**Kick-off memo: screwdriving gantry robot**

Loudspeaker factories still have people holding electric screwdrivers all shift. They want a bench-mounted gantry robot that picks up screws and drives them. Plan for 60 a year. The build cost aim is €7,000, without the control cabinet.

**The work**
- Loudspeaker cabinets up to 450 mm wide, 900 mm long and 130 mm high lie on the bench. They are pushed in from the front and may stick out at both ends.
- Screw seats lie within a field 400 mm wide and 350 mm deep, 70 to 130 mm above the bench. Some are in pockets 20 mm wide and 50 mm deep.
- Screws are M4 pan heads (ISO 7045, cross recess), up to 12 mm long, in steel or stainless steel. The operator pours them in loose. Torque is 0.3 to 1.6 N m.
- One screw every 6 s, two shifts a day. Each is reported good or bad, by torque and by depth.

**Limits**
- Everything, moving parts included, stays within 1,300 mm wide, 850 mm deep and 750 mm high.
- At most 55 kg, so that two people can place it.
- Rated tool payload: 1.5 kg on top of the driving equipment.
- Repeatability at the bit: ±0.2 mm.
- After a stop signal every axis halts within 20 mm. The head must not drop when power fails.
- Controls run on 24 V. Robot and cabinet together draw at most 220 W. Shop air is 5 bar.
- The room is dry and dusty.

**Neighbours**
- A flat bench, which may be drilled and tapped M8.
- A control cabinet that stands apart and is a separate project.
- Its teach pendant, 174 x 102 x 25 mm, with a 36 mm plug at one short end. It needs a place on the robot where its stop key is free at every position of the axes. People hit that key hard: allow 250 N.

The designer's answer:

**1. What the work fixes**

Long cabinets pass through from front to back, so nothing may cross the bench lower than 130 mm. The cycle sets the speed. The longest run from pickup to seat is 574 mm. A 12 mm M4 screw takes 12 / 0.7 = 17 turns, or 1.0 s at 1,000 rpm. The axes travel 2 x (574 + 37 + 88) = 1,398 mm a cycle: across, down to the pickup and down to the lowest seat, each there and back. With 1.1 s allowed for starting, stopping and gripping, a cycle takes about 4.9 s at 500 mm/s and about 7.7 s at 250 mm/s. I take 500 mm/s.

Estimated moving masses are 2.5 kg for the head, 6.3 kg for all that moves in X and 22 kg for all that moves in Y. The 1.5 kg payload comes on top.

**2. Two stands, not one floor**

Two 16 mm aluminium bases carry five posts each and leave 527 mm of bare bench between them. A single plate across would add 527 x 635 x 16 mm, or 14.5 kg, and break the 55 kg limit. Steel bases would add about 23 kg. The price is that the bench holds the two sides in line, so the left base is bolted down last.

**3. One channel for every axis**

Both Y rails, the beam and the Z unit are cut from one extruded 80 mm channel. Hardened 6 mm rods lie in milled seats, and the lips are rolled over them. Each carriage runs on four grooved rollers, two of them on eccentric nuts that take out play. Bought profile rails would each need a row of tapped holes and screws; the rods need none. One die serves 2.55 m of channel per robot, 153 m a year, which is the main answer to the cost aim.

The cylinder can push back with 74 N, 139.5 mm in front of the beam's rods. These are 57 mm apart, so each takes 74 x 139.5 / 57 = 181 N along its rollers' axes, 91 N a roller. This must be checked, together with the radial load, against the roller's rating.

The channel is open and soft in twist. A 60 x 40 x 4 mm tube screwed to its back stiffens it against the screwing push. At 74 N in mid-span the tube alone twists 74 x 191 x 714 / (4 x 26,000 x 353,000) = 0.00027 rad. The bit, some 280 mm below the beam's centre, then moves 0.08 mm. The tube ends 1 mm short of the saddles, so the bare channel there adds to this.

**4. Belts, and a motor on each side**

A 10 mm lead screw would need 3,000 rpm at 500 mm/s, where a stepper has lost much of its torque. Belts need 300 rpm in X and Y and 500 rpm in Z.

| Axis | Lasting / peak force | Moving mass with payload | Stop from 500 mm/s at peak |
|---|---|---|---|
| Y | 120 / 238 N, two motors | 23.5 kg | 12 mm |
| X | 60 / 119 N | 7.8 kg | 8 mm |
| Z | 62 / 125 N | 4 kg (39 N weight) | 6 mm |

Lasting force is half the holding torque over the pulley's radius: 0.95 N m / 15.9 mm = 60 N. One Y motor with a cross shaft would need 25 mm to stop, so each rail has its own. In X and Y, two 608 bearings in the motor mount carry the pulley's shaft, and a jaw coupling joins it to the motor. Z has a 1 N m spring brake, which holds 1 / 0.00955 = 105 N against 39 N.

A buffer takes 1.25 J. Y brings 0.5 x 23.5 x 0.5² = 2.9 J, so four share it at each end of travel. X brings 1.0 J and needs one.

**5. The screw store rides with the beam**

On the base, the presenter would call the gantry back for every screw. I hang it in a tray from the right Y carriage, with its pickup point at the bit's own Y, so a pick needs only X and Z.

Inside, a vaned drum lifts loose screws on to a shaken slotted rail. A brush clears those that lie badly, and a four-notch disc brings one to the pickup point.

This costs moving mass, the right-hand end of X, and a lane over the right base that the tray sweeps 3 mm above the plate.

**6. Holding any screw, in a pocket**

A magnetic bit drops stainless screws, so the nozzle uses suction. At 0.6 bar over its 6.6 mm bore it holds with about 2 N. The nozzle is 16 mm across, and its air elbow sits 64 mm above the tip, clear of the pockets.

The bit has to come down through the nozzle, so driver and nozzle ride on separate blocks of one 12 mm rail. A 25 mm cylinder with 30 mm stroke feeds the driver. At 1.5 bar it gives 491 x 0.15 = 74 N, enough to close the driver spring, which takes 50 N. Up to 13 N of that goes into the nozzle spring, and the bit gets the rest. A screw is good only if the clutch trips while the depth sensor is made.

At a stop signal a 5/2 valve would draw the bit back by up to 30 mm, where 20 mm are allowed. The feed therefore has a 5/3 valve, whose closed centre traps the air on both sides of the piston. With 40 ms allowed for closing, the feed runs on 8 mm at 200 mm/s. Its speed controllers throttle the exhaust, so the forces are in balance as it moves, and the 0.5 x 1 x 0.2² = 0.02 J of the 1 kg in motion is left to take up. In mid-stroke, with 25 mm of air on each side, tubes included, the air is a spring of 0.25 x (491 + 412) / 25 = 9 N/mm. On the way down the lower tube, 6 of those 25 mm, is nearly empty behind its throttle, and fills from the cylinder once the valve has closed. The 0.3 MPa (absolute) under the piston then falls to (19 x 0.3 + 6 x 0.1) / 25 = 0.25 MPa, which takes 0.05 x 412 = 21 N from its support. The piston stops after 5.5 mm, where the spring has taken up 0.5 x 9 x 5.5² = 136 N mm, as much as 20 + 21 x 5.5. A release button on each speed controller vents the trapped air by hand. The upper one comes first, or the air above the piston drives the bit down. The driver must be held while the lower one is pressed, as it then sinks by its own weight.

**7. A pendant clear of the tray**

The pendant lies in a bent cradle outside the posts, 89 mm from the tray's lane. The stop key is 55 mm beyond the base. A 250 N blow gives 250 x 55 = 13,750 N mm on a section 172 mm wide: 120 MPa in 2 mm sheet, against 193 MPa yield for 5052-H32. In 1.5 mm sheet it would be 213 MPa.

**8. Seven lines through two chains**

Seven cables and tubes pass the Y chain in two layers, with a shelf between. Four go on through the X chain. The tightest 6 mm cable bends at 38 - 4 = 34 mm, or 5.7 diameters, so it must be a type that allows 5. No two electrical sockets on the bases have the same number of pins.

**Making, at 60 a year**
- Bases, posts, saddles, mounts and head pieces: milled 6061-T6, with no dies or moulds to pay off, only drilling jigs.
- Channels, covers and carriages: 6063-T6 extrusions, cut and drilled. Constant sections keep the work to holes, seats and notches.
- Tray plates: laser-cut 6061-T6, drilled in jigs.
- Motor box walls, chain tray and cradle: laser-cut 5052-H32, bent where needed.
- Presenter hood: 1.2 mm DC01, bent, welded and powder coated. Its limp sides need their edges brushed by hand.
- Hopper and drum: sintered PA12, because moulds would not pay.
- Nozzle, tip and push rod: turned 303 stainless.
- Bought: motors, belts, pulleys, rollers, rods, head rail, cylinder, valves, chains and an inline screwdriver with a shut-off clutch.

**Assembly and service**
1. Dowel and bolt the posts to the bases. Fit the cradle before the right rail covers its screws.
2. Roll in the rods, fit the side channels, run in the carriages and set the eccentrics.
3. Fit drives, stops and belts, then close the covers.
4. Fit saddles and beam, and square the beam. Run the gantry end to end, then bolt down the left base.
5. Fit the X drive, the Z module and the tray. Set the presenter on its two dowels and clamp it with two set screws.
6. Build the head. Pass the nozzle up over the bit, which centres it, and tighten it with the feed out.
7. Lay chains and cables, home the axes, set the torque and teach the points.

The belts are open, so a new X or Y belt goes in with carriage and drive in place. The cover and the clamp caps come off, and so does the end cap or end plate over the tension screw. Slackening two screws and pulling one plug frees the presenter. The motor box has its own lid.

**Check against the brief**
- Cost: not costed; all pieces must be priced against the €7,000 before release. The shared channel, the belts and the lack of moulds serve it.
- Cabinet size: met. There is 527 mm between the bases, open front and rear, and 146 mm under a hanging 12 mm screw.
- Seat field: met, 465 x 400 mm at full depth, where the tool plate must clear the hood. The nozzle reaches down to 58 mm.
- Pockets: met, 16 mm across for 64 mm.
- Screws and torque: torque met by the driver's 0.3 to 1.6 N m range. Rail, disc and nozzle are sized for these M4 screws; reliable feeding is to be tested.
- 6 s a screw: 4.9 s worked out, to be tested.
- Good or bad report: both signals are there; their limits are to be tested.
- Envelope: met by the robot itself, 1,122 x 759 x 672 mm over all travel, without the leads to the cabinet and without the guard or light curtain, which will stand outside it. Whether there is room for that, the buyer has yet to say.
- Mass: met. It is specified at 45 kg; my piece estimates add up to 48 kg, to be weighed.
- Payload: the drives carry it; the rollers are still to be checked. Spare threads in the slide plate take extra tooling.
- Repeatability: to be tested; the beam's twist under the screwing push takes at least 0.08 mm of it.
- Stopping: to be tested for X, Y and Z. Peak force alone gives 12 mm in Y if both motors share the load evenly, which leaves 8 mm, or 16 ms, for delay. With the head at x = 300, the right motor carries 7.8 x 700 / 800 + 15.7 / 2 = 14.7 kg and needs 15 mm, and the presenter on its side adds to that. Its true share and the delay must be worked out before release; if they take more than 20 mm, Y must run slower or get a stronger right motor. The feed halts within 8 + 5.5 = 13.5 mm as worked out, to be tested too. The brake holds the head. Trapped air holds the driver, which can sink by up to 30 mm as that air leaks away; how fast is to be tested. As the head must not drop, this is missed: the feed cylinder needs a rod lock, which isn't in the model yet.
- Supply: 24 V controls and 5 bar air, met. About 190 W estimated on the cabinet's rails; the losses of its power supplies come on top and must stay under 30 W, to be measured.
- Dust: to be tested. Covers shield the guides in the channels, but the head's rail is bare and nothing is sealed.
- Pendant: met. The key stays free at every position, and 250 N on it gives 120 MPa in the cradle against 193 MPa yield.

**Trade-offs I accept**
- The driver spring reaches about 650 MPa at full float, an estimated 0.9 of its fatigue limit. Two-shift life is to be tested. Before that, the limit must be taken from the wire's data; if it is lower, the spring must be redrawn for less stress.
- At full nozzle float the air elbow is only 2 mm below the stop plate.
- Nothing may be put down in the tray's lane. A hand there can be caught between the tray and the base or posts, so before release the robot needs an interlocked guard or a light curtain that stops the axes before anyone can reach in; on the pendant's side it must be a curtain, so that the stop key stays free. As cabinets stick out, it will stand outside the robot's envelope: can the buyer spare that room? Until then, keeping hands out of the lane is missed: the model doesn't have the guard or curtain, and its distance from the lane has still to be worked out from the measured stopping time.

design.py (build123d, millimetres) builds the pieces and their assembly, and ends with product, the parts list, where each made piece names the folder of its shop programs. Its other words: bodies: what moves as one, the first standing still; joins: how the copies of a body hold; joints: a tree, each at 0 in the pose drawn; loops: pins that close a linkage; couples: gears, screws, belts and cables; springs: their two ends; cables: drawn only; order: each copy with the way it comes from, and how far; show: about six seconds of the product at work; stands: false if it is held, hung or bolted down; mounted: what a wall, door or bench holds; yearly: how many are made in a year; spec: the ratings, loads, sizes and flows of such a product; drives: what moves each axis; tools: tool points with their payload. Part 1 of 5:

FILE: design.py
"""Screwdriving gantry: two Y modules on posts, an X beam, a Z module with a vacuum screwdriving head, and a presenter that travels with the beam."""

import contextlib
import functools
import math
from collections import namedtuple

from build123d import *


UP, DOWN, LEFT, RIGHT, FRONT, REAR = (0, 0, 1), (0, 0, -1), (-1, 0, 0), (1, 0, 0), (0, -1, 0), (0, 1, 0)
BOTH = (-1, 1)

# ---- Stands ----
RAIL_X = 400  # centre of each side rail
BASE_L, BASE_T = 635, 16
RIGHT_BASE = (-235, 80)  # edges, from the rail's centre
LEFT_BASE = (-82, 38)
BENCH_EDGE = 14  # holes for the user's M8 bench bolts, from the plate's edge
POST_H, POST_W, POST_T = 197, 45, 15
POST_FLANGE, POST_FOOT, POST_HEAD = 76, 17, 14
POST_PITCH = 144
POST_SCREW_X, DOWEL, DOWEL_SLOT = 15, (5, 20), 8  # screws through the module's floor; dowels in the first and the last post
POST_Y = [30 + k * POST_PITCH for k in range(5)]
RAIL_Z = BASE_T + POST_H
TRAY_T, TRAY_END, TRAY_OUT, TRAY_IN = 3, 550, 70, 24  # the strip that carries the Y chain
TRAY_Y = [16.5, *(y + POST_PITCH / 2 for y in POST_Y[:-1])]
SOCKET_PITCH, SOCKET_Z, SOCKET_FOOT, SOCKET_EDGE, SOCKET_T = 32, 28, 26, 17, 3  # sockets for the cabinet's cables
Panel = namedtuple("Panel", "x screws sockets")  # x from the rail's centre; screws from x; the sockets in pairs from the bottom
RIGHT_PANEL = Panel(71, (-22, 0), ("Z motor socket", "Head socket", "Socket", "Air inlet", "X feedback socket", "Presenter socket", "X motor socket", "Right Y socket"))
LEFT_PANEL = Panel(-63, (-9, 9), ("Left Y socket",))
Shell = namedtuple("Shell", "thread flange length nut")  # a flat keeps each socket from turning
GX16, GX20, SOCKET_FLAT, SOCKET_PLAY, SOCKET_BACK = Shell(16, 19, 11.5, 18), Shell(20, 24, 13, 23), 0.5, 0.2, 12
SOCKET_PINS = {"Presenter socket": 3, "Z motor socket": 4, "X motor socket": 5, "Socket": 7, "X feedback socket": 8, "Head socket": 10, "Right Y socket": 12, "Left Y socket": 14}

# ---- Linear module: x along it, y across, z from its back to its cover ----
MODULE_W, WALL_H, FLOOR_T, WALL_IN = 80, 38, 6, 27
WEB_T, WEB_Z = 4, (14, 26)
SIDE_GROOVE, SIDE_GROOVE_Z = (2, 0.8), 22
FIX_Y = 32  # M6 holes in the back
ROD_D, ROD_Y, ROD_Z = 6, 28.5, 31.5
SEAT_W, WHEEL_MARK, WHEEL_MARK_Z = 6.02, (0.8, 0.5), 4  # the milled seat of a rod, and what the rolling wheels leave beside it
CAP_T, CAP_H, CAP_CORNER = 8, 47, 3
CAP_SCREWS = [(s * 35, z) for s in BOTH for z in (7, 31.5)]
COVER_W, COVER_T, COVER_SCREW_Y = 64, 3, 12.5
COVER_LIP = 0.4  # the radius on the cover's lower edges, as extruded
CARRIAGE_W, CARRIAGE_L, Z_CARRIAGE_L = 84, 84, 116
SLAB_Z, WING_Z, EAR_TOP, EAR_IN, EAR_Y = (37.5, 43.5), 38.8, 56, 33, 37
TUNNEL_W, TUNNEL_Z, HUMP_W, HUMP_Z, SOCKET_ROOM = 17, 42.4, 23, 46.2, 19  # the flat belt's upper run passes here; the hump is cut back for a socket at each eccentric
EAR_PITCH, Z_EAR_PITCH = 18, 26
PLATE_T = 9
PLATE_TOP = EAR_TOP + PLATE_T
ROLLER_D, ROLLER_W, ROLLER_RIM, ROLLER_Y, ROLLER_IN = 17, 8, 5.75, 18, 11  # SG15 track rollers
ECCENTRIC_D, ECCENTRIC_AF, ECCENTRIC_HEAD, ECCENTRIC_PLAY, THROW = 8.5, 13, 2.7, 0.03, 0.4
BELT_W, TEETH = 15, 20
EDGE_Z, FLAT_Z = 16.5, 25  # pulley centre where the belt stands on edge, and where it lies flat
Tooth = namedtuple("Tooth", "pitch back land depth root tip groove flange")
HTD5 = Tooth(5, 1.17, 0.57, 1.94, 1.45, 0.6, 3.1, 36)
HTD3 = Tooth(3, 0.8, 0.38, 1.15, 0.88, 0.35, 1.9, 23)
PULLEY_FACE, PULLEY_L = 17, 20
CLAMP_L, CLAMP_W = 36, 42  # belt clamps
CLAMP_SCREWS = [(s * 12.5, t * 16.5) for s in BOTH for t in BOTH]
BAR_Z, NECK_W, GRIP_X, GRIP_TEETH = 29.5, 17, 55, 5  # a bar under the carriage holds each end of an X or Y belt by five teeth
GRIP_L = GRIP_TEETH * HTD5.pitch
PAD_W, CLAMP_CAP_TOP, CLAMP_CAP_SCREW_Y = 31, 46, 11
X_CLAMP_Y, X_CAP, X_CAP_SCREWS = 4.5, (20, 30, 4), [(s * 7, 12.5) for s in BOTH]  # the caps are cut from angle
Z_CLAMP_X, Z_CLAMP_L, Z_CLAMP_Y, Z_CLAMP_STEP, Z_CLAMP_SCREW = -4.5, 32, (-5, 12.5), 27, 10  # both ends of the Z belt meet in one clamp
FLAG_Z, FLAT_GROOVE = 13.5, (3, 2.1)
IDLER_CHEEK, IDLER_BACK, IDLER_NOSE, ARM_W = (11, 19), (-28, -20), 9, 22  # the tensioner, about the idler's axis
ARM_FOOT, ARM_TAIL, ARM_FORK, ARM_PLAY, ARM_LOCK, ARM_SLOT_END = 7.5, -38, 14, 0.2, (-33, 21.5), -29.5
END_BLOCK_T, END_BLOCK_W, END_BLOCK_H, END_BLOCK_SCREW, TENSION_SINK = 10, 26, 24.5, 8.5, 5.5
STOP_W, STOP_T, STOP_L, STOP_FOOT, STOP_TOP, STOP_SCREWS = 9, 8, 25, 14.5, 46, (12.5, 20.5)  # from the face that carries the buffer
BUFFER_D, BUFFER_L, BUFFER_STUD, BUFFER_Z, OVERTRAVEL = 10, 15, 8, 41, 4  # a buffer takes 1.25 J in 4 mm
STOP_Y = WALL_IN - STOP_W / 2
SENSOR_SCREW, SENSOR_BASE, SENSOR_SLOT, SLEEVE_Z, KEY_HOLE = 7.5, 3, (24, 7), (-6.4, 11), 6

# ---- Drives ----
NEMA23, NEMA23_HOLES, NEMA23_PILOT, MOTOR_L, Z_MOTOR_L, BRAKE_L, ENCODER = 56.4, 47.14, 38.1, 76, 56, 26, (40, 14)
SHAFT_D, SHAFT_FLAT, MOTOR_SHAFT_L, MOTOR_FLANGE, PLUG_H, PLUG_IN = 8, 3.5, 21, 5, 6, 10
MOUNT_W, MOUNT_BACK, MOUNT_FACE, NOSE_END, NOSE_D = 56, -71, -40, -11, 26  # along the shaft, from the belt's middle
MOUNT_SCREWS = [(s * 19, y) for s in BOTH for y in (-16, 7)]
BEARING_D, BEARING_W, BEARING_Z, RING_FIT = 22, 7, (-36, -19.5), 0.005  # 608; k5 on the shaft, H7 in the mount
RELIEF_D, RELIEF_Z, CIRCLIP_GROOVE, CIRCLIP_T, END_PLAY = 25, -43, (23, 1.1), 1, 0.2  # DIN 472 22 x 1
SHAFT_Z, COLLAR_D = (-49, 10), 11
COUPLING_D, COUPLING_Z, COUPLING_SCREWS = 19, (-63, -38), (-56, -46)

# Lasting and peak ratings: half and all of a stepper's holding torque, over its pulley's radius
BELT_FORCE, LIFT_FORCE, AXIS_SPEED = (60, 119), (62, 125), 500
FEED_FORCE, SPINDLE_TORQUE, SPINDLE_RPM = (74, 74), (0.3, 1.6), 1000  # the cylinder works at 1.5 bar

# ---- Gantry ----
BEAM_Y, BEAM_Z, BEAM_HALF = 476, 334, 437  # back and centre of the beam's channel
SADDLE_Z = RAIL_Z + PLATE_TOP
SADDLE_T = -MOUNT_FACE - EDGE_Z
SADDLE_H, SADDLE_FOOT, SADDLE_TOE, SADDLE_BOLT, SADDLE_DOWEL = 96, 12, 39, 28, 14  # behind the beam
SADDLE_ROW = (SADDLE_T + SADDLE_TOE) / 2
BEAM_BOLT_X = 14
SPINE_W, SPINE_H, SPINE_T, SPINE_HALF = 60, 40, 4, RAIL_X - CARRIAGE_W / 2 - 1  # the tube behind the beam that takes the twist of the screwing thrust
SPINE_CORNER = 2  # the tube's outside corners, as extruded
SPINE_SCREWS = [((k - 2.5) * 138, s * 20) for k in range(6) for s in BOTH]
Y_AT, HEAD_X = 465, 120  # where the carriages stand
Z_BACK = BEAM_Y - EAR_TOP
HANGER_SCREWS = [-27, -9, 9, 27]

Module = namedtuple("Module", "name frame start end at length travel idler drive tooth side stop_sides lane fixed moving")
RIGHT_Y = Module("right Y", Location(Plane((RAIL_X, 0, RAIL_Z), REAR, UP)), 3, 687, Y_AT, CARRIAGE_L, (-315, 85), 45, 650, HTD5, -1, BOTH, -17.5, "frame", "gantry")
LEFT_Y = RIGHT_Y._replace(name="left Y", frame=Location(Plane((-RAIL_X, 0, RAIL_Z), REAR, UP)), side=1)
BEAM = Module("X", Location(Plane((0, BEAM_Y, BEAM_Z), RIGHT, FRONT)), -BEAM_HALF, BEAM_HALF, HEAD_X, CARRIAGE_L, (-300 - HEAD_X, 300 - HEAD_X), -395, RAIL_X, HTD5, 0, (-1,), -3, "gantry", "cross slide")
LIFT = Module("Z", Location(Plane((HEAD_X, Z_BACK, 0), UP, FRONT)), 226, 538, 459, Z_CARRIAGE_L, (-100, 0), 267, 495, HTD3, 0, (1,), -17.5, "cross slide", "lift")

# ---- Motor box behind the Z module ----
BOX_D, BOX_T, BOX_PLATE_T, BOX_Z, BOX_SCREW_X = 86, 2, 8, (397, 527), 10  # BOX_Z: underside of floor and roof
BOX_SIDE_SCREWS, BOX_REAR_SCREW = (14, 74), 15
BOX_INLET, BOX_OUTLET = (38, 456), (0, 436)  # grommets in the left and the rear wall
VALVE_Z, VALVE_SCREWS, VALVE_PORTS, MANIFOLD = 484, [(-26, -14), (26, -14)], (-2, 7, 16), (64, 12, 44)
HEAD_BOARD, HEAD_BOARD_Y, BOARD_T, BOARD_EDGE, BOARD_CORNER, STANDOFF_H, PLUG_TOP = (60, 60), 46, 1.6, 4, 2, 6, 10
HEAD_PLUGS = {"signals": (-7, -25), "home": (14, -25), "brake": (-16, 25), "valves": (7, 25), "feed": (22, 14)}

# ---- Head: x and y from the bit's axis, z from the bench ----
BIT_Y = 305
SLIDE_Y = Z_BACK - PLATE_TOP - BIT_Y  # front of the slide plate
SLIDE_Z = (398, 538)
TOOL_W, TOOL_T, TOOL_Z = 50, 8, (248, 455)
TOOL_Y = SLIDE_Y - TOOL_T
TOOL_SCREWS = [(s * 17, z) for s in BOTH for z in (410, 445)]
GUIDE_L, GUIDE_Z, GUIDE_PITCH, GUIDE_H, GUIDE_SEAT = 170, 343, 25, 13, 3.5  # size 12 miniature rail
GUIDE_HOLES = [(k - 3) * GUIDE_PITCH for k in range(7)]
BLOCK_SCREWS = [(s * 10, t * 7.5) for s in BOTH for t in BOTH]
BLOCK_Y = TOOL_Y - GUIDE_H
DRIVER_D, DRIVER_Z, DRIVER_L, DRIVER_TOP = 33, 301, 204, (39, 35, 14)
DRIVER_STEPS, LABEL_Z = (343, 418, 460), (463, 494)  # where the round part begins, and where it swells to the top
COLLAR_H, BOOT_L, LEAD_PLUG, LEAD_LEAN = 6, 67, (92, 115), 4.5
CARRIER_W, CARRIER_H, CARRIER_Z, CARRIER_BACK, CLAMP_GAP, CLAMP_EAR = 62, 40, 369, 40, 1, 7
DRIVER_SCREWS = [(s * 25.5, z) for s in BOTH for z in (8.5, 31.5)]
CYLINDER_AT, DAMPER_AT, PIN_AT = (-20, 30), (22, 30), (0, 23.5)
CYLINDER_Z, CYLINDER_L, CYLINDER_CAP, CYLINDER_PORTS, FEED = 480, 118, 18, (9, 107), 30  # stroke
CYLINDER_D, CYLINDER_NOSE, ROD_THREAD, PORT_X, G_EIGHTH = 30, 20, (22, 40), 14, 9.73
BANJO, ELBOW = (15, 7.5), (15, 6.5)  # tube sockets: reach from the port's axis, and height over its face
DAMPER_Z, STRIKER_H = (-32, 14), 25
HOLDER_T, HOLDER_SCREWS = 12, (-2, 26)
PUSH_Z, PUSH_HEAD, DRIVER_FLOAT, NOZZLE_FLOAT = (432, 452), 15, 8, 10
PUSH_D, SELF_CENTRE, SPRING_PIN = 6, 0.5, (4, 100, 14)  # SELF_CENTRE: the play in which push rod and nozzle find their places
NOZZLE_BLOCK_Z, NOZZLE_PLATE, NOZZLE_FOOT, LIMIT_AT = 276, (40, 11, 48), 6, (14, 23.5)
STOP_PLATE_T, STOP_PLATE_SCREW = 6, 17
NOZZLE_D, NOZZLE_L, NOZZLE_BORE, NOZZLE_PORT, PORT_SEAT, SEAL_SEAT = 16, 75, 6.6, -22, 10, (8, 8)
NOZZLE_NUT_H = 4
NOZZLE_SPIGOT = (12, NOZZLE_FOOT + NOZZLE_NUT_H + 0.5)  # with feed and nozzle float both at their ends, the chuck stays 1.5 above it
TIP_L, TIP_D, TIP_THREAD, MOUTH, MOUTH_LEAD = 15, 11.5, 8, (8.2, 3.5), 0.8  # mouth: an ISO 7045 M4 head
BIT_D, BIT_L, CHUCK_OUT, CHUCK_DEPTH, CHUCK_PLAY, BUSH_PLAY = 5, 140, 1, 20, 0.1, 0.08
FEED_SENSOR, FEED_SENSOR_X, FEED_SENSOR_TAIL, FEED_SENSOR_SINK = (8, 6.5, 23), 20.5, 6, 2
FeedSensor = namedtuple("FeedSensor", "z way")  # its screw, and the way from there to its sensing end: 1 is up
DEPTH_SENSOR = FeedSensor(320, 1)  # sees a pin under the carrier when the screw is home
BACK_SENSOR = FeedSensor(431, -1)  # sees the striker when the bit is back, from below the reach of the shock absorber's plunger
TARGET_GAP, TARGET_SEAT = 0.8, 8
TARGET_AT = (FEED_SENSOR_X, TOOL_Y - FEED_SENSOR[1] - TARGET_GAP - DOWEL[0] / 2)
DRIVER_SPRING = dict(wire=1.4, outer=13.5, active_coils=6, free_length=28.5, fitted_length=PUSH_Z[0] - CARRIER_Z - CARRIER_H)
NOZZLE_SPRING = dict(wire=0.7, outer=7.5, active_coils=32, free_length=88, fitted_length=CARRIER_Z - TOOL_Z[0] - NOZZLE_PLATE[2])

# ---- Presenter: from the middle of its front bottom edge ----
PRESENTER_AT = Vector(274, 286, 27)
HOOD_W, HOOD_D, HOOD_H, HOOD_T, STEP_D, STEP_Z = 154, 236, 165, 1.2, 60, 93
LID_Y, LID_T, LID_HOLE = (89, 181), 3, (45, 136)
DISPLAY_AT, DISPLAY_CUT, SWITCH_AT, SWITCH_CUT, INLET_AT = (47, 133), (32, 22), (50, 200), (19.2, 12.9), (-58, 145)
HOOD_SCREWS, HOOD_SCREW_Z, SLOT_W, SLOT_Z, RAIL_WINDOW = (-22, 0, 22), 34, 24, 53, ((-9, 27), 19)
SOLE_T, WALL_T, SOLE_SCREW_X, SOLE_SCREW_Z, HOOD_PLAY = 8, 6, 36, 4.5, 1
SOLE_Y = (HOOD_T + WALL_T, HOOD_D - HOOD_T - HOOD_PLAY)
GATE_Y, DRUM_WALL_Y, WALL_W, WALL_TOP = 88, 168, 110, 159.5
DISC_Y, DISC_D, DISC_T, DISC_HUB, NOTCH_W, NOTCH_R = 33, 32, 2, (12, 18), 4.3, 14  # for M4 screws up to 12 long
DISC_BLOCK_W, DISC_BLOCK_END, DISC_BLOCK_Z, DISC_SCREW_Z, EYE_X, EYE_H = 58, 58, 63, 81, 24.5, 7
DISC_BLOCK_SCREWS = [(s * 8.5, 67.5) for s in BOTH]
NEMA17, NEMA17_HOLES, DISC_MOTOR_L, DISC_MOTOR_TAIL = 42, 31, 34, 12
ORIGIN_Z, ORIGIN_D, ORIGIN_T, ORIGIN_HUB, ORIGIN_SLIT, ORIGIN_SCREW = 20, 36, 1.5, (12, 8.5), (2, 13), 5  # the flag under the disc's motor
CHUTE_W, CHUTE_H, CHUTE_SLOT, CHUTE_GAP = 10, 20, 14, 0.5
CHUTE_Y = (DISC_Y + DISC_D / 2 + CHUTE_GAP, 151.5)  # from the disc's rim to so near the drum's hub that no screw gets between
CHUTE_Z = STEP_Z + 0.3  # as it is set: screws step down on to the disc
CHUTE_FLOOR = CHUTE_Z - CHUTE_H
CHUTE_SCREW_Z = CHUTE_FLOOR + 3
CATCH_L, CATCH_T, CATCH_W, CATCH_SLOPE, CATCH_SCREW = 22, 1, 52, 45, 6  # two plates in the drum lead the falling screws on to the rail
CATCH_Y = CHUTE_Y[1] - CATCH_L / 2
# The rail stands on two leaf springs that lean to the rear, so that it throws the screws forward: 0.16 mm at 50 Hz, under its own 64 Hz
LEAF_LEAN, LEAF_T, LEAF_Y, LEAF_PITCH, LEAF_SCREW_X, STRIP_W, STRIP_T = 22, 0.4, 59, 34, 7, 12, 2
SHAKER_W, SHAKER_FOOT_Z, SHAKER_FOOT_SCREWS, SHAKER_Z = 24, (SOLE_T, 20.5), (71, 85), (43.5, 55.5)
SHAKER_HEAD_Y, SHAKER_HEAD_Z, SHAKER_SCREWS, RAIL_SETTING = (62, 87), (68, 81), (67, 82), 1
VIBRATOR_Y, VIBRATOR_SCREW, ARCH_W, ARCH_TOP = 90, 11, 36, 63
HOLD_DOWN_Z, HOLD_DOWN_T, HOLD_DOWN_W, HOLD_DOWN_Y, HOLD_DOWN_ARM, HOLD_DOWN_SETTING = CHUTE_Z + 3.7, 2, 8, (40, 93), 7, 1.5
BOSS_X, BOSS_Y, BOSS_TOP, BOSS_SCREW_Z = (9, 21), 52, 119, 112  # the hold-down's slotted leg is screwed to a boss on the disc block
BRUSH_D, BRUSH_ON = 40, (10, 22)
BRUSH_Z = HOLD_DOWN_Z + BRUSH_D / 2
HOPPER_R, HOPPER_WALL, HOPPER_END, HOPPER_RISE = 44, 2.5, 126, 14
HOPPER_SCREWS = [(s * 51, z) for s in BOTH for z in (116, 148)]
DRUM_Z, DRUM_D, DRUM_Y, DRUM_SCREWS = 98, 110, (127, 166), [(s * 11, t * 11) for s in BOTH for t in BOTH]
DRUM_BACK, VANE_L, VANE_RAKE, HUB_D, HUB_T, HUB_PCD, FINGER_CUP = 3, 15, 35, 25.4, 9.2, 19, (18, 10)
FEEDER_BOARD, FEEDER_BOARD_Y = (130, 48), 205
FEEDER_PLUGS = {"light": (-51, -18), "disc": (-38, -18), "vibrator": (-24, -18), "brush": (-13, -18), "drum": (2, -18), "counter": (24, -18), "origin": (38, -18), "eye": (50, -18),
                "switch": (36, 18), "supply": (48, 18)}

# ---- Hanger that carries the presenter from the right carriage ----
HANGER_T, FLOOR_PLATE_T, GUSSET_T = 6, 8, 8
PAN_X, PAN_Y, PAN_WALL = (-79, 78), (-8, 244), 37  # the tray's floor, about the presenter
HANGER_KNEE, GUSSET_TOP, GUSSET_KNEE = 98, (15, 239), 86
HANGER_EDGE = 6.5  # from the countersunk screws in the carriage plate to the hanger's top
PAN_SCREWS_X, PAN_SCREWS_Y, GUSSET_SCREWS_Z, JACK_X, JACK_Z = (-70, 0, 70), (20, 118, 216), (30, 125, 220), 40, 8
PAN_CORNER, PAN_CORNER_Z = 2, 21  # side and hanger reach past the front wall, and a screw in each ties its top
PAN_DOWELS, PAN_DOWEL, PAN_DOWEL_HOLES = (DISC_Y - NOTCH_R, 205), (5, 14), (5.1, 5.3)  # the first stands under the pickup point

# ---- Cable chains: x from the fixed pin toward the bend ----
LINK_P, LINK_H, LINK_W, LINK_SCREWS, LINK_BEND = 28, 20, 34, (13, 23), 45
LINK_ROOM, LINK_INNER, LINK_JOINT, LINK_PIN, LINK_BAR, LINK_SHELF = 12.9, (13, 15), (10.5, 17.5), 6, 2, 1
LANE_Z, LANE_D = 4, 6  # two layers of cables, with a shelf between them
Chain = namedtuple("Chain", "name frame radius links still reach fixed moving")
X_CHAIN = Chain("X chain", Location(Plane((382, 458, BEAM_Z + MODULE_W / 2 + LINK_H / 2), LEFT, UP)), 47.5, 35, 18, 365, "gantry", "cross slide")
Y_CHAIN = Chain("Y chain", Location(Plane((463, 519, RAIL_Z + LINK_H / 2), FRONT, UP)), 38, 22, 8, 92, "frame", "gantry")
BRACKET_T, CHAIN_BRACKET_W, CHAIN_BRACKET_H, CHAIN_BRACKET_SCREW = 3, 34, 24, (10, 15)
Y_BRACKET_REACH, X_BRACKET_REACH, X_BRACKET_BLOCK = 35, 57, 26
TIE_X, TIE_W, TIE_T, TIE_TAIL = sum(LINK_SCREWS) / 2, 2.5, 0.7, 18  # a tie holds the cables in each end bracket

# ---- Pendant: from the middle of its front bottom edge ----
PENDANT_AT = (RAIL_X + 98, 26)  # outside the posts instead of ahead of the presenter, whose tray sweeps the base there
PENDANT_L, PENDANT_W, PENDANT_GRIP, PENDANT_H, PENDANT_PLUG = 174, 102, 72, 25, 36
KEY_PITCH, NUMBER_ROWS, JOG_ROWS, SCREEN = 11.5, (29, 40.5, 52, 63.5), (80, 91.5, 103), (72, (120, 162))
STOP_KEY_D, STOP_KEY_AT = 11, (37, 109)

# ---- Cradle that keeps the pendant out of the tray's lane: x and y as for the pendant, z from the base ----
CRADLE_T, CRADLE_H, CRADLE_PLAY, CRADLE_RELIEF, CRADLE_CORNER = 2, 14, 2, 1, 3  # CRADLE_RELIEF: from the floor's edge to a lip's bend
CRADLE_INSET = CRADLE_RELIEF + CRADLE_T - CRADLE_PLAY
CRADLE_HALF, CRADLE_Y = PENDANT_W / 2 - CRADLE_INSET, (CRADLE_INSET, PENDANT_L - CRADLE_INSET)
Lip = namedtuple("Lip", "at way width")  # its middle on the floor's edge, and the way out from there
CRADLE_LIPS = [Lip((0, CRADLE_Y[1]), REAR, 50), *[Lip((s * 28, CRADLE_Y[0]), FRONT, 16) for s in BOTH], *[Lip((s * CRADLE_HALF, 145), (s, 0, 0), 26) for s in BOTH]]
LUG_X, LUG_Y, LUG_W, LUG_EDGE = -68, POST_Y[0] + POST_PITCH / 2 - PENDANT_AT[1], 96, 10  # the lug lies between the first two posts, in line with a bench bolt
LUG_SCREWS, LUG_DOWELS = ([(LUG_X, LUG_Y + s * y) for s in BOTH] for y in (38, 22))
LUG_DOWEL, LUG_DOWEL_HOLES = (5, 14), (5.3, 5.5)
PENDANT_OUT = Vector(UP).rotate(Axis.Y, 11)  # the pendant is lifted out a little to the right, past the Y chain

# ---- Threads and screw heads ----
PITCH = {1.6: 0.35, 3: 0.5, 4: 0.7, 5: 0.8, 6: 1, 8: 1.25, 10: 1.5}
CLEARANCE = {1.6: 1.8, 3: 3.4, 4: 4.5, 5: 5.5, 6: 6.6, 8: 9}
COUNTERBORE = {3: 6.2, 4: 7.5, 5: 9.5, 6: 11, 8: 14}
CAP_HEAD = {1.6: (3, 1.6, 1.5), 3: (5.5, 3, 2.5), 4: (7, 4, 3), 5: (8.5, 5, 4), 6: (10, 6, 5)}  # ISO 4762: across, high, key
BUTTON_HEAD = {3: (5.7, 1.65, 2), 4: (7.6, 2.2, 2.5), 5: (9.5, 2.75, 3), 6: (10.5, 3.3, 4)}  # ISO 7380
SUNK_HEAD = {3: (6.72, 1.86, 2), 4: (8.96, 2.48, 2.5)}  # ISO 10642
LEAD_IN, PILOT, REAMED_OFF, PRESS, SLIP = 0.3, 1, 0.16, 0.02, 0.02  # PILOT: drilled beyond a blind reamed hole; PRESS, SLIP: what a hole is smaller or larger than its pin


# ======== Features that the pieces share ========

Bore = namedtuple("Bore", "name kind d at way depth through sink pitch")
HOLES, BLANKS = {}, {}  # for each piece: its table of holes, and its shape before they are drilled
IN_WORK = []


def piece(build):
    """Builds a piece once, and keeps its table of holes for its screws and for the shop."""

    @functools.cache
    @functools.wraps(build)
    def make():
        IN_WORK.append(build.__name__)
        HOLES[build.__name__] = []
        part = build()
        BLANKS.setdefault(IN_WORK.pop(), part)
        return part

    return make


def holes_of(make):
    make()
    return HOLES[make.__name__]


def block(x, y, z, mode=Mode.ADD):
    """A box between two values on each axis."""
    with Locations((min(x), min(y), min(z))):
        Box(*(abs(b - a) for a, b in (x, y, z)), align=(Align.MIN,) * 3, mode=mode)


def span(width, middle=0):
    return middle - width / 2, middle + width / 2


def bar(d, at, way, length, mode=Mode.ADD, tip=None):
    """A cylinder, or a cone that ends at diameter tip, from at along way."""
    with Locations(Plane(Vector(at), z_dir=way)):
        if tip is None:
            Cylinder(d / 2, length, align=(Align.CENTER, Align.CENTER, Align.MIN), mode=mode)
        else:
            Cone(d / 2, tip / 2, length, align=(Align.CENTER, Align.CENTER, Align.MIN), mode=mode)


def outline(corners, mode=Mode.ADD):
    """A polygon in the open sketch; a third number rounds that corner."""
    Polygon(*[c[:2] for c in corners], align=None, mode=mode)
    for x, y, radius in (c for c in corners if len(c) == 3):
        fillet(vertices().sort_by_distance((x, y, 0))[0], radius)


def mirrored(half):
    """The corners of a shape that is symmetric about its upright axis, from those on the right."""
    return [*half, *[(-c[0], *c[1:]) for c in reversed(half) if c[0]]]


def folded(path, t):
    """The corners of a bent sheet's section. path: the corners of its middle; bends are square, with an inside radius of t."""
    points = [Vector(p) for p in path]
    normals = [(b - a).normalized().rotate(Axis.Z, 90) for a, b in zip(points, points[1:])]
    faces = []
    for side in BOTH:
        bends = [(p + (a + b) * side * t / 2, t if a.cross(b).Z * side > 0 else 2 * t) for p, a, b in zip(points[1:], normals, normals[1:])]
        first, last = points[0] + normals[0] * side * t / 2, points[-1] + normals[-1] * side * t / 2
        faces += [(first.X, first.Y), *[(p.X, p.Y, r) for p, r in bends], (last.X, last.Y)][::side]
    return faces


def drill(name, kind, d, way, points, depth, through=True, sink=0, pitch=None):
    """Holes from the face that looks along way. Plain and reamed holes have the diameter d; tapped, clear, counterbored and countersunk ones are for a screw of that size."""
    BLANKS.setdefault(IN_WORK[-1], Part(solids()))
    pitch, inward = pitch or PITCH.get(d, 0), -Vector(way)
    for at in points:
        HOLES[IN_WORK[-1]].append(Bore(name, kind, d, Vector(at), Vector(way), depth, through, sink, pitch))
        size = d if kind in ("tapped", "plain", "reamed") else CLEARANCE[d]
        bar(size, at, inward, depth, Mode.SUBTRACT)
        if kind == "tapped" and not through:
            bar(d - pitch, at, inward, depth + 2 * pitch, Mode.SUBTRACT)
        if kind == "reamed" and not through and d < 6:
            bar(round(d - REAMED_OFF, 1), at, inward, depth + PILOT, Mode.SUBTRACT)
        if kind == "counterbored":
            bar(COUNTERBORE[d], at, inward, sink, Mode.SUBTRACT)
        if kind == "countersunk":
            bar(SUNK_HEAD[d][0], at, inward, (SUNK_HEAD[d][0] - size) / 2, Mode.SUBTRACT, tip=size)
        if kind == "reamed":
            bar(d + 2 * LEAD_IN, at, inward, LEAD_IN, Mode.SUBTRACT, tip=d)


def turned(profile):
    """A piece revolved about z from its (radius, z) corners."""
    with BuildPart() as part:
        with BuildSketch(Plane.XZ):
            outline(profile)
        revolve(axis=Axis.Z)
    return part.part


def tube(outer, inner, z):
    return turned([(inner / 2, z[0]), (outer / 2, z[0]), (outer / 2, z[1]), (inner / 2, z[1])])


def facing(at, way, x=None):
    return Location(Plane(Vector(at), x_dir=x, z_dir=way))


def square(pitch, z):
    return [(s * pitch / 2, t * pitch / 2, z) for s in BOTH for t in BOTH]


def board_holes(size, y=0, z=0):
    return [(s * (size[0] / 2 - BOARD_EDGE), y + t * (size[1] / 2 - BOARD_EDGE), z) for s in BOTH for t in BOTH]


def pitch_radius(tooth):
    return TEETH * tooth.pitch / (2 * math.pi)


def chain_end(chain):
    """The pin at the chain's moving end; its link lies upside down and points back."""
    return chain.frame * Location((chain.reach, 0, 2 * chain.radius), (0, 180, 0))


def hexagon(across, z, mode=Mode.ADD):
    with BuildSketch(Plane.XY.offset(z[0])) as section:
        RegularPolygon(across / 2, 6, major_radius=False)
    extrude(section.sketch, amount=z[1] - z[0], mode=mode)


# ======== Stands ========


def base_plate(edges, side, panel):
    outer, inner = (x - s * BENCH_EDGE for x, s in zip(edges[::-side], (side, -side)))
    between = [y + POST_PITCH / 2 for y in POST_Y[:-1]]
    bolts = [(x, y) for x in (inner, outer) for y in (12, *between)] + [(inner, BASE_L - 12)]
    if side > 0:
        bolts.append(((inner + outer) / 2, 12))
    with BuildPart() as plate:
        block(edges, (0, BASE_L), (0, BASE_T))
        chamfer(plate.edges().filter_by(Axis.Z), 1)
        drill("bench", "counterbored", 8, UP, [(x, y, BASE_T) for x, y in bolts], BASE_T, sink=8.5)
        drill("posts", "tapped", 6, UP, [(s * FIX_Y, y, BASE_T) for y in POST_Y for s in BOTH], 10, through=False)
        drill("dowels", "reamed", DOWEL[0] - PRESS, UP, [(0, y, BASE_T) for y in (POST_Y[0], POST_Y[-1])], DOWEL[1] / 2, through=False)
        drill("sockets", "tapped", 4, UP, [(panel.x + x, BASE_L - SOCKET_FOOT + 8, BASE_T) for x in panel.screws], 10, through=False)
        if side > 0:
            cradle = Vector(*PENDANT_AT, BASE_T) - (RAIL_X, 0, 0)
            drill("cradle", "tapped", 4, UP, [cradle + at for at in LUG_SCREWS], 10, through=False)
            drill("cradle dowels", "reamed", LUG_DOWEL[0] - PRESS, UP, [cradle + at for at in LUG_DOWELS], DOWEL[1] / 2, through=False)
    return plate.part


@piece
def make_right_base():
    return base_plate(RIGHT_BASE, 1, RIGHT_PANEL)


@piece
def make_left_base():
    return base_plate(LEFT_BASE, -1, LEFT_PANEL)


@piece
def make_post():
    flange, column, neck = POST_FLANGE / 2, POST_W / 2, POST_H - POST_HEAD
    with BuildPart() as post:
        with BuildSketch(Plane.XZ):
            outline(mirrored([(flange, 0), (flange, POST_FOOT), (column, POST_FOOT, 3.5), (column, neck, 3.5), (flange, neck), (flange, POST_H)]))
        extrude(amount=POST_T / 2, both=True)
        drill("foot", "clear", 6, DOWN, [(s * FIX_Y, 0, 0) for s in BOTH], POST_FOOT)
        drill("key", "plain", 7, UP, [(s * FIX_Y, 0, POST_H) for s in BOTH], POST_HEAD)  # a long bit reaches the foot screws through these
        drill("module", "tapped", 6, UP, [(s * POST_SCREW_X, 0, POST_H) for s in BOTH], 15, through=False)
        drill("foot dowel", "reamed", DOWEL[0] + SLIP, DOWN, [(0, 0, 0)], DOWEL[1] / 2 + 1, through=False)
        drill("head dowel", "reamed", DOWEL[0] - PRESS, UP, [(0, 0, POST_H)], DOWEL[1] - FLOOR_T + 1, through=False)
    return post.part


@piece
def make_chain_tray():
    fixed = (Y_CHAIN.frame.position - Vector(RAIL_X, 0, 0))
    with BuildPart() as tray:
        block((TRAY_IN, TRAY_OUT), (0, TRAY_END), (-TRAY_T, 0))
        for y in POST_Y[:-1]:  # notches round the posts
            block((0, POST_FLANGE / 2 + 1), span(POST_T + 2, y), (-TRAY_T, 0), Mode.SUBTRACT)
        drill("rail", "clear", 4, DOWN, [(FIX_Y, y, -TRAY_T) for y in TRAY_Y], TRAY_T)
        drill("chain", "tapped", 3, DOWN, [(fixed.X, fixed.Y + y, -TRAY_T) for y in LINK_SCREWS], TRAY_T)
    return tray.part


def socket_places(panel):
    count = len(panel.sockets)
    return [((k % 2 - 0.5) * SOCKET_PITCH * (count > 1), 0, SOCKET_Z + k // 2 * SOCKET_PITCH) for k in range(count)]


def socket_path(panel):
    return [(-SOCKET_FOOT, SOCKET_T / 2), (-SOCKET_T / 2, SOCKET_T / 2), (-SOCKET_T / 2, socket_places(panel)[-1][2] + SOCKET_EDGE)]


def shell_of(name):
    return GX20 if SOCKET_PINS.get(name, 0) > 10 else GX16


def socket_hole(shell, place):
    """Through a panel whose outer face is the place's z = 0, with a flat toward its x."""
    r = (shell.thread + SOCKET_PLAY) / 2
    with BuildSketch(Plane(place)) as hole:
        Circle(r)
        with Locations((-SOCKET_FLAT, 0)):
            Rectangle(2 * r, 3 * r, mode=Mode.INTERSECT)
    extrude(hole.sketch, amount=-SOCKET_T, mode=Mode.SUBTRACT)


def socket_bracket(panel):
    places = socket_places(panel)
    with BuildPart() as bracket:
        with BuildSketch(Plane.YZ):
            outline(folded(socket_path(panel), SOCKET_T))
        extrude(amount=places[-1][0] + SOCKET_EDGE, both=True)
        for name, at in zip(panel.sockets, places):
            socket_hole(shell_of(name), facing(at, REAR, RIGHT))
        drill("base", "clear", 4, UP, [(x, 8 - SOCKET_FOOT, SOCKET_T) for x in panel.screws], SOCKET_T)
    return bracket.part


@piece
def make_right_socket_bracket():
    return socket_bracket(RIGHT_PANEL)


@piece
def make_left_socket_bracket():
    return socket_bracket(LEFT_PANEL)


# ======== Linear modules ========


def stop_faces(m):
    """Where the buffers at the two ends are seated."""
    first, last = (m.at + end + s * (m.length / 2 + OVERTRAVEL + BUFFER_L) for end, s in zip(m.travel, BOTH))
    return first, m.end if m is LIFT else last


def stroke(m):
    """From buffer to buffer."""
    return [face - m.at - s * (m.length / 2 + BUFFER_L) for face, s in zip(stop_faces(m), BOTH)]


def stop_places(m):
    """The face of each stop block, its place across the module, and the way in which it reaches from there. Y has a pair at each end; the Z module's upper buffer sits in its cap."""
    ends = list(zip(stop_faces(m), BOTH))[:1 if m is LIFT else 2]
    return [(face, side * STOP_Y, way) for face, way in ends for side in m.stop_sides]


def key_place(m):
    """Here a key reaches the screws of the eccentric rollers through the floor."""
    return m.at + sum(m.travel) / 2 - 1, -ROLLER_Y


def home(m):
    return m.at + m.travel[1]


def flag_place(m):
    """On the carriage. The pin stands in the middle of the home sensor's fork when the carriage meets its buffer"""
    return m.travel[1] - stroke(m)[1], m.lane


def sensor_slot(m):
    """Middle of the slot in the floor for the home sensor's cable."""
    return home(m) + 26 * (1 if m.side else -1), m.lane - 4.5


def rod_seats(rolled):
    """Across the channel: both seats as they are milled, or with their lips rolled on to the rods."""
    wide, deep = WHEEL_MARK
    with BuildSketch() as seats:
        with Locations((ROD_Y, ROD_Z)):
            Rectangle(ROD_D, SEAT_W)
            if rolled:
                Rectangle(ROD_D, SEAT_W, align=(Align.MAX, Align.CENTER), mode=Mode.SUBTRACT)
                Circle(ROD_D / 2 - PRESS)
        if rolled:
            for z in span(2 * WHEEL_MARK_Z, ROD_Z):
                outline([(WALL_IN, z - wide / 2), (WALL_IN + deep, z), (WALL_IN, z + wide / 2)])
        mirror(about=Plane.YZ)
    return seats.sketch


def channel_section():
    """As extruded."""
    edge, web, (low, high) = MODULE_W / 2, MODULE_W / 2 - WEB_T, span(SIDE_GROOVE[0], SIDE_GROOVE_Z)
    with BuildSketch() as section:
        outline(mirrored([(edge, 0, 0.5), (edge, low), (edge - SIDE_GROOVE[1], SIDE_GROOVE_Z), (edge, high), (edge, WALL_H, 1), (WALL_IN, WALL_H, 0.5),
                          (WALL_IN, WEB_Z[1], 0.5), (web, WEB_Z[1], 0.5), (web, WEB_Z[0], 0.5), (WALL_IN, WEB_Z[0], 0.5), (WALL_IN, FLOOR_T)]))
    return section.sketch


def channel(m, rolled=True):
    edge = MODULE_W / 2
    with BuildPart() as body:
        with BuildSketch(Plane.YZ.offset(m.start)):
            add(channel_section())
            add(rod_seats(rolled), mode=Mode.SUBTRACT)
        extrude(amount=m.end - m.start)
        with BuildSketch():
            with Locations(sensor_slot(m)):
                SlotOverall(*SENSOR_SLOT)
            if m.side:
                with Locations((POST_Y[-1], 0)):
                    SlotOverall(DOWEL_SLOT, DOWEL[0] + 2 * SLIP)
        extrude(amount=FLOOR_T, mode=Mode.SUBTRACT)
        if m.side:  # the motor mount's nose drops into a notch in the outer wall
            with BuildSketch(Plane.XZ.offset(-m.side * edge)):
                with Locations((m.drive, FLAT_Z + NOSE_D / 2)):
                    SlotCenterToCenter(NOSE_D, NOSE_D, rotation=90)
            extrude(amount=m.side * (edge - WALL_IN), mode=Mode.SUBTRACT)
        else:
            bar(NEMA23_PILOT + 0.1 if m is LIFT else NOSE_D + 1, (m.drive, 0, 0), UP, FLOOR_T, Mode.SUBTRACT)
        drill("stops", "tapped", 4, DOWN, [(face + way * x, y, 0) for face, y, way in stop_places(m) for x in STOP_SCREWS], FLOOR_T)
        drill("key", "plain", KEY_HOLE, DOWN, [(*key_place(m), 0)], FLOOR_T)
        drill("end block", "tapped", 4, DOWN, [(m.start + END_BLOCK_T / 2, s * END_BLOCK_SCREW, 0) for s in BOTH], FLOOR_T)
        drill("arm", "tapped", 5, DOWN, [(m.idler + ARM_LOCK[0], s * ARM_LOCK[1], 0) for s in BOTH], FLOOR_T)
        drill("sensor", "tapped", 3, DOWN, [(home(m) + s * SENSOR_SCREW, m.lane, 0) for s in BOTH], FLOOR_T)
        for x, way in ((m.start, LEFT), (m.end, RIGHT)):
            drill("caps", "tapped", 3, way, [(x, y, z) for y, z in CAP_SCREWS], 10, through=False)
        if m.side:
            drill("posts", "counterbored", 6, UP, [(x, s * POST_SCREW_X, FLOOR_T) for x in POST_Y for s in BOTH], FLOOR_T, sink=3.4)
            drill("dowel", "reamed", DOWEL[0] + SLIP, DOWN, [(POST_Y[0], 0, 0)], FLOOR_T)
            drill("mount", "tapped", 5, (0, m.side, 0), [(m.drive + x, m.side * edge, FLAT_Z + z) for x, z in MOUNT_SCREWS], edge - WALL_IN)
        if m is RIGHT_Y:
            drill("tray", "tapped", 4, DOWN, [(x, -FIX_Y, 0) for x in TRAY_Y], WEB_Z[0])
        if m is BEAM:
            pin = X_CHAIN.frame.position
            drill("saddles", "tapped", 6, DOWN, [(s * RAIL_X + t * BEAM_BOLT_X, u * FIX_Y, 0) for s in BOTH for t in BOTH for u in BOTH], WEB_Z[0])
            drill("spine", "tapped", 4, DOWN, [(x, y, 0) for x, y in SPINE_SCREWS], FLOOR_T)
            drill("chain", "tapped", 3, REAR, [(pin.X + x, edge, BEAM_Y - pin.Y) for x in LINK_SCREWS], WEB_T)
        if m is LIFT:
            drill("motor", "tapped", 5, DOWN, [(m.drive + x, y, z) for x, y, z in square(NEMA23_HOLES, 0)], FLOOR_T)
            drill("ears", "countersunk", 4, UP, [(BEAM_Z + s * EAR_Y, k * EAR_PITCH, FLOOR_T) for s in BOTH for k in (-1, 0, 1) if (s, k) != (-1, 1)], FLOOR_T)  # the lower buffer stands over the sixth
            for name, z in zip(("box floor", "box roof"), BOX_Z):
                drill(name, "countersunk", 4, UP, [(z + BOX_PLATE_T / 2, s * BOX_SCREW_X, FLOOR_T) for s in BOTH], FLOOR_T)
    return body.part


@piece
def make_right_rail():
    return channel(RIGHT_Y)


@piece
def make_left_rail():
    return channel(LEFT_Y)


@piece
def make_beam():
    return channel(BEAM)


@piece
def make_z_channel():
    return channel(LIFT)


SPINE_CABLE, SPINE_CABLE_HOLE = (sensor_slot(BEAM)[0] - 7, sensor_slot(BEAM)[1]), 20  # the home sensor's lead and its plug pass here


@piece
def make_beam_spine():
    with BuildPart() as spine:
        with BuildSketch(Plane.YZ):
            with Locations((0, -SPINE_H / 2)):
                RectangleRounded(SPINE_W, SPINE_H, SPINE_CORNER)
                Rectangle(SPINE_W - 2 * SPINE_T, SPINE_H - 2 * SPINE_T, mode=Mode.SUBTRACT)
        extrude(amount=SPINE_HALF, both=True)
        drill("beam", "clear", 4, UP, [(x, y, 0) for x, y in SPINE_SCREWS], SPINE_T)
        drill("driver", "plain", 9, DOWN, [(x, y, -SPINE_H) for x, y in SPINE_SCREWS], SPINE_T)
        for z, way in ((0, UP), (-SPINE_H, DOWN)):
            drill("key", "plain", 9, way, [(*key_place(BEAM), z)], SPINE_T)
            drill("cable", "plain", SPINE_CABLE_HOLE, way, [(*SPINE_CABLE, z)], SPINE_T)
    return spine.part


def cover(m):
    with BuildPart() as strip:
        with BuildSketch(Plane.YZ.offset(m.start - CAP_T)):
            outline(mirrored([(COVER_W / 2, CAP_H, COVER_LIP), (COVER_W / 2, CAP_H + COVER_T, 2.5)]))
        extrude(amount=m.end - m.start + 2 * CAP_T)
        drill("caps", "clear", 3, UP, [(x, s * COVER_SCREW_Y, CAP_H + COVER_T) for x in (m.start - CAP_T / 2, m.end + CAP_T / 2) for s in BOTH], COVER_T)
    return strip.part


@piece
def make_rail_cover():
    return cover(RIGHT_Y)


@piece
def make_beam_cover():
    return cover(BEAM)


@piece
def make_z_cover():
    return cover(LIFT)


def end_cap(back, buffer=False):
    with BuildPart() as cap:
        block((0, CAP_T), span(MODULE_W), (back, CAP_H))
        chamfer(cap.edges().filter_by(Axis.X), CAP_CORNER)
        drill("channel", "countersunk", 3, RIGHT, [(CAP_T, y, z) for y, z in CAP_SCREWS], CAP_T)
        drill("cover", "tapped", 3, UP, [(CAP_T / 2, s * COVER_SCREW_Y, CAP_H) for s in BOTH], 6, through=False)
        if buffer:
            drill("buffer", "tapped", 4, LEFT, [(0, STOP_Y, BUFFER_Z)], CAP_T)
    return cap.part


@piece
def make_end_cap():
    return end_cap(0)


@piece
def make_z_top_cap():
    return end_cap(-BOX_D, buffer=True)


def y_bracket_screws():
    """World y and z of the two screws that hold the Y chain's bracket on the beam's end."""
    pin = chain_end(Y_CHAIN).position
    return [(pin.Y + sum(LINK_SCREWS) / 2 + 4 + s * CHAIN_BRACKET_SCREW[0], pin.Z + LINK_H / 2 + CHAIN_BRACKET_SCREW[1]) for s in BOTH]

@piece
def make_beam_end_plate():
    with BuildPart() as plate:
        block((0, CAP_T), (SADDLE_Z + 0.5 - BEAM_Z, MODULE_W / 2), (0, CAP_H))
        chamfer(plate.edges().filter_by(Axis.X).group_by(Axis.Z)[-1], CAP_CORNER)
        drill("channel", "clear", 3, RIGHT, [(CAP_T, y, z) for y, z in CAP_SCREWS], CAP_T)
        drill("chain", "tapped", 4, RIGHT, [(CAP_T, z - BEAM_Z, BEAM_Y - y) for y, z in y_bracket_screws()], CAP_T)
        drill("cover", "tapped", 3, UP, [(CAP_T / 2, s * COVER_SCREW_Y, CAP_H) for s in BOTH], 6, through=False)
    return plate.part


def roller_places(length, side):
    return [(s * (length / 2 - ROLLER_IN), side * ROLLER_Y) for s in BOTH]


def carriage(m, ear_pitch):
    edge, slab, thick, tunnel, hump = CARRIAGE_W / 2, WALL_IN - 1, SLAB_Z[1] - SLAB_Z[0], TUNNEL_W / 2, HUMP_W / 2
    eccentrics = [(x - THROW, y, SLAB_Z[1]) for x, y in roller_places(m.length, -1)]
    with BuildPart() as body:
        with BuildSketch(Plane.YZ):
            outline(mirrored([(tunnel, TUNNEL_Z), (tunnel, SLAB_Z[0]), (slab, SLAB_Z[0]), (slab, WING_Z), (edge, WING_Z, 0.5), (edge, EAR_TOP), (EAR_IN, EAR_TOP), (EAR_IN, SLAB_Z[1], 0.5),
                              (hump, SLAB_Z[1]), (hump, HUMP_Z, 0.5)]))
        extrude(amount=m.length / 2, both=True)
        for at in eccentrics:
            bar(SOCKET_ROOM, at, UP, HUMP_Z - SLAB_Z[1], Mode.SUBTRACT)
        drill("rollers", "tapped", 5, UP, [(x, y, SLAB_Z[1]) for x, y in roller_places(m.length, 1)], thick)
        drill("eccentrics", "reamed", ECCENTRIC_D, UP, eccentrics, thick)
        drill("ears", "tapped", 4, UP, [(k * ear_pitch, s * EAR_Y, EAR_TOP) for k in range(-2, 3) for s in BOTH], 10, through=False)
        if m is LIFT:
            drill("clamp", "countersunk", 4, UP, [(Z_CLAMP_X + s * Z_CLAMP_SCREW, 0, HUMP_Z) for s in BOTH], HUMP_Z - TUNNEL_Z)
            drill("flag", "reamed", 3 - PRESS, UP, [(*flag_place(m), SLAB_Z[1])], thick)
        else:
            drill("clamp", "countersunk", 4, UP, [(x, y, SLAB_Z[1]) for x, y in CLAMP_SCREWS], thick)
    return body.part


@piece
def make_carriage():
    return carriage(BEAM, EAR_PITCH)


@piece
def make_z_carriage():
    return carriage(LIFT, Z_EAR_PITCH)


ECCENTRIC_L = SLAB_Z[1] - SLAB_Z[0] - 0.4  # ends short of the washer, so that the screw locks it


@piece
def make_eccentric_nut():
    with BuildPart() as nut:
        with BuildSketch():
            RegularPolygon(ECCENTRIC_AF / 2, 6, major_radius=False)
        extrude(amount=ECCENTRIC_HEAD)
        bar(ECCENTRIC_D - ECCENTRIC_PLAY, (0, 0, 0), DOWN, ECCENTRIC_L)
        chamfer(nut.edges().group_by(Axis.Z)[0], LEAD_IN)
        drill("roller", "tapped", 5, UP, [(THROW, 0, ECCENTRIC_HEAD)], ECCENTRIC_HEAD + ECCENTRIC_L)
    return nut.part


def clamp_teeth(tooth, count=GRIP_TEETH, middle=0):
    return [middle + (k - (count - 1) / 2) * tooth.pitch for k in range(count)]


def belt_bar(pad):
    """A bridge under the carriage, a neck between the rollers at each end, and a pad beyond it. pad: its edges across the module."""
    neck = NECK_W / 2
    with BuildSketch(Plane.XY.offset(BAR_Z)) as plan:
        Rectangle(CLAMP_L, CLAMP_W)
        Rectangle(2 * GRIP_X, NECK_W)
        with Locations(*[(s * GRIP_X, sum(pad) / 2) for s in BOTH]):
            Rectangle(GRIP_L, pad[1] - pad[0])
        fillet([v for v in plan.vertices() if abs(abs(v.Y) - neck) < 0.01 and abs(v.X) < GRIP_X], 5)
    extrude(plan.sketch, amount=SLAB_Z[0] - BAR_Z)


def bar_holes(m):
    drill("carriage", "tapped", 4, UP, [(x, y, SLAB_Z[0]) for x, y in CLAMP_SCREWS], SLAB_Z[0] - BAR_Z)
    drill("flag", "reamed", 3 - PRESS, UP, [(*flag_place(m), SLAB_Z[0])], SLAB_Z[0] - BAR_Z)


RIB_TOP = round(FLAT_Z + pitch_radius(HTD5) - HTD5.land - 0.05, 2)
RIB_TEETH = [x for s in BOTH for x in clamp_teeth(HTD5, middle=s * GRIP_X)]


@piece
def make_y_belt_clamp():
    """Its two toothed ribs hold the flat belt's ends, clear of the carriage plate."""
    with BuildPart() as clamp:
        belt_bar(span(PAD_W))
        for s in BOTH:
            block(span(GRIP_L, s * GRIP_X), span(BELT_W), (SLAB_Z[0], RIB_TOP))
        with BuildSketch(Plane.XZ):
            with Locations(*[(x, RIB_TOP) for x in RIB_TEETH]):
                SlotOverall(2 * FLAT_GROOVE[1], FLAT_GROOVE[0], rotation=90)
        extrude(amount=BELT_W / 2, both=True, mode=Mode.SUBTRACT)
        bar_holes(RIGHT_Y)
        drill("caps", "tapped", 3, UP, [(s * GRIP_X, t * CLAMP_CAP_SCREW_Y, SLAB_Z[0]) for s in BOTH for t in BOTH], SLAB_Z[0] - BAR_Z)
    return clamp.part


@piece
def make_y_clamp_cap():
    """Screwed home, it squeezes the belt's back by 0.05."""
    with BuildPart() as cap:
        block(span(GRIP_L), span(PAD_W), (SLAB_Z[0], CLAMP_CAP_TOP))
        block(span(GRIP_L), span(BELT_W + 1), (SLAB_Z[0], RIB_TOP + HTD5.land + HTD5.back - 0.05), Mode.SUBTRACT)
        drill("bar", "countersunk", 3, UP, [(0, s * CLAMP_CAP_SCREW_Y, CLAMP_CAP_TOP) for s in BOTH], CLAMP_CAP_TOP - SLAB_Z[0])
    return cap.part


LEG_Z, SLIT_TOP = EDGE_Z - BELT_W / 2 - 0.5, EDGE_Z + BELT_W / 2 + 0.3


def slit(tooth):
    return round(pitch_radius(tooth) - tooth.land - 0.05, 2), round(pitch_radius(tooth) + tooth.back + 0.08, 2)


def tooth_holes(tooth, places):
    """A row of holes, cut open along one side, takes the teeth of a belt on edge."""
    drill("teeth", "plain", tooth.groove, DOWN, [(x, round(slit(tooth)[0] - tooth.pitch / 10, 1), LEG_Z) for x in places], SLIT_TOP - LEG_Z, through=False)


X_CAP_CORNER = (slit(HTD5)[1] + X_CAP[2], SLAB_Z[0] + X_CAP[2])


@piece
def make_x_belt_clamp():
    """A leg at each end takes one end of the belt; the caps close behind it."""
    inside, outside = slit(HTD5)
    with BuildPart() as clamp:
        belt_bar((-NECK_W / 2, outside))
        for s in BOTH:
            block(span(GRIP_L, s * GRIP_X), (X_CLAMP_Y, outside), (SLIT_TOP, BAR_Z))
            block(span(GRIP_L, s * GRIP_X), (X_CLAMP_Y, inside), (LEG_Z, SLIT_TOP))
        tooth_holes(HTD5, RIB_TEETH)
        bar_holes(BEAM)
        drill("caps", "tapped", 4, UP, [(s * GRIP_X + x, X_CAP_CORNER[0] - y, SLAB_Z[0]) for s in BOTH for x, y in X_CAP_SCREWS], 12, through=False)
    return clamp.part


@piece
def make_x_clamp_cap():
    flange, leg, wall = X_CAP
    with BuildPart() as cap:
        block(span(GRIP_L), (0, flange), (0, wall))
        block(span(GRIP_L), (0, wall), (0, leg))
        drill("clamp", "countersunk", 4, DOWN, [(x, y, 0) for x, y in X_CAP_SCREWS], wall)
    return cap.part


@piece
def make_z_belt_clamp():
    """The belt's ends are pushed edgewise into its slit. It is narrow enough for the carriage to be rolled over it."""
    with BuildPart() as clamp:
        block(span(Z_CLAMP_L), Z_CLAMP_Y, (LEG_Z, Z_CLAMP_STEP))
        block(span(Z_CLAMP_L), (Z_CLAMP_Y[0], TUNNEL_W / 2 - 0.5), (Z_CLAMP_STEP, TUNNEL_Z))
        drill("carriage", "tapped", 4, UP, [(s * Z_CLAMP_SCREW, 0, TUNNEL_Z) for s in BOTH], 12, through=False)
        tooth_holes(HTD3, clamp_teeth(HTD3, 2 * GRIP_TEETH))
        block(span(Z_CLAMP_L), slit(HTD3), (LEG_Z, SLIT_TOP), Mode.SUBTRACT)
    return clamp.part


TENSION_Z = (EDGE_Z + FLAT_Z) // 2


@piece
def make_end_block():
    with BuildPart() as anchor:
        block((0, END_BLOCK_T), span(END_BLOCK_W), (FLOOR_T, FLOOR_T + END_BLOCK_H))
        drill("tension", "counterbored", 5, LEFT, [(0, 0, TENSION_Z)], END_BLOCK_T, sink=TENSION_SINK)
        drill("floor", "clear", 4, UP, [(END_BLOCK_T / 2, s * END_BLOCK_SCREW, FLOOR_T + END_BLOCK_H) for s in BOTH], END_BLOCK_H)
    return anchor.part


def arm_foot(toes):
    """It slides on the floor between the walls; its tails pass the end block, and have open slots for the two screws that lock it."""
    side = WALL_IN - ARM_PLAY
    front = [(side, 0), (side - 6, 0), (side - 6, IDLER_BACK[1], 4)] if toes else [(side, IDLER_BACK[1])]
    with BuildSketch(Plane((0, 0, FLOOR_T), FRONT, UP)) as foot:
        outline(mirrored([(ARM_FORK, IDLER_BACK[0], 3), (ARM_FORK, ARM_TAIL), (side, ARM_TAIL), *front]))
        with Locations(*[(s * ARM_LOCK[1], (ARM_TAIL + ARM_SLOT_END) / 2) for s in BOTH]):
            SlotCenterToCenter(ARM_SLOT_END - ARM_TAIL, CLEARANCE[5], rotation=90, mode=Mode.SUBTRACT)
    extrude(foot.sketch, amount=ARM_FOOT)


@piece
def make_idler_arm():
    """For a belt on edge."""
    low, high = (EDGE_Z + z for z in IDLER_CHEEK)
    with BuildPart() as arm:
        block((IDLER_BACK[0], IDLER_NOSE), span(ARM_W), (low, high))
        chamfer(arm.edges().filter_by(Axis.Z).group_by(Axis.X)[-1], 4)
        block(IDLER_BACK, span(ARM_W), (FLOOR_T, low))
        arm_foot(toes=False)
        drill("idler", "tapped", 6, UP, [(0, 0, high)], high - low)
        drill("tension", "tapped", 5, LEFT, [(IDLER_BACK[0], 0, TENSION_Z)], IDLER_BACK[1] - IDLER_BACK[0])
    return arm.part


@piece
def make_y_idler_arm():
    """For a flat belt; its toes keep the axle square."""
    inside, outside = IDLER_CHEEK
    with BuildPart() as arm:
        with BuildSketch(Plane.XY.offset(FLOOR_T)):
            outline([(IDLER_BACK[0], -inside), (IDLER_BACK[1], -inside), (IDLER_BACK[1], inside, 3), (IDLER_NOSE, inside), (IDLER_NOSE, outside), (IDLER_BACK[1] - 2, outside), (IDLER_BACK[0], inside)])
        extrude(amount=FLAT_Z + 7 - FLOOR_T)
        block((IDLER_BACK[1], IDLER_NOSE), (inside, WALL_IN - ARM_PLAY), (FLOOR_T, FLOOR_T + ARM_FOOT))
        arm_foot(toes=True)
        drill("idler", "tapped", 6, REAR, [(0, outside, FLAT_Z)], outside - inside)
        drill("tension", "tapped", 5, LEFT, [(IDLER_BACK[0], 0, TENSION_Z)], IDLER_BACK[1] - IDLER_BACK[0])
    return arm.part


@piece
def make_stop_block():
    with BuildPart() as body:
        block((-STOP_T, 0), span(STOP_W), (FLOOR_T, STOP_TOP))
        block((-STOP_L, -STOP_T), span(STOP_W), (FLOOR_T, FLOOR_T + STOP_FOOT))
        drill("buffer", "tapped", 4, RIGHT, [(0, 0, BUFFER_Z)], STOP_T)
        drill("floor", "clear", 4, UP, [(-x, 0, FLOOR_T + STOP_FOOT) for x in STOP_SCREWS], STOP_FOOT)
    return body.part
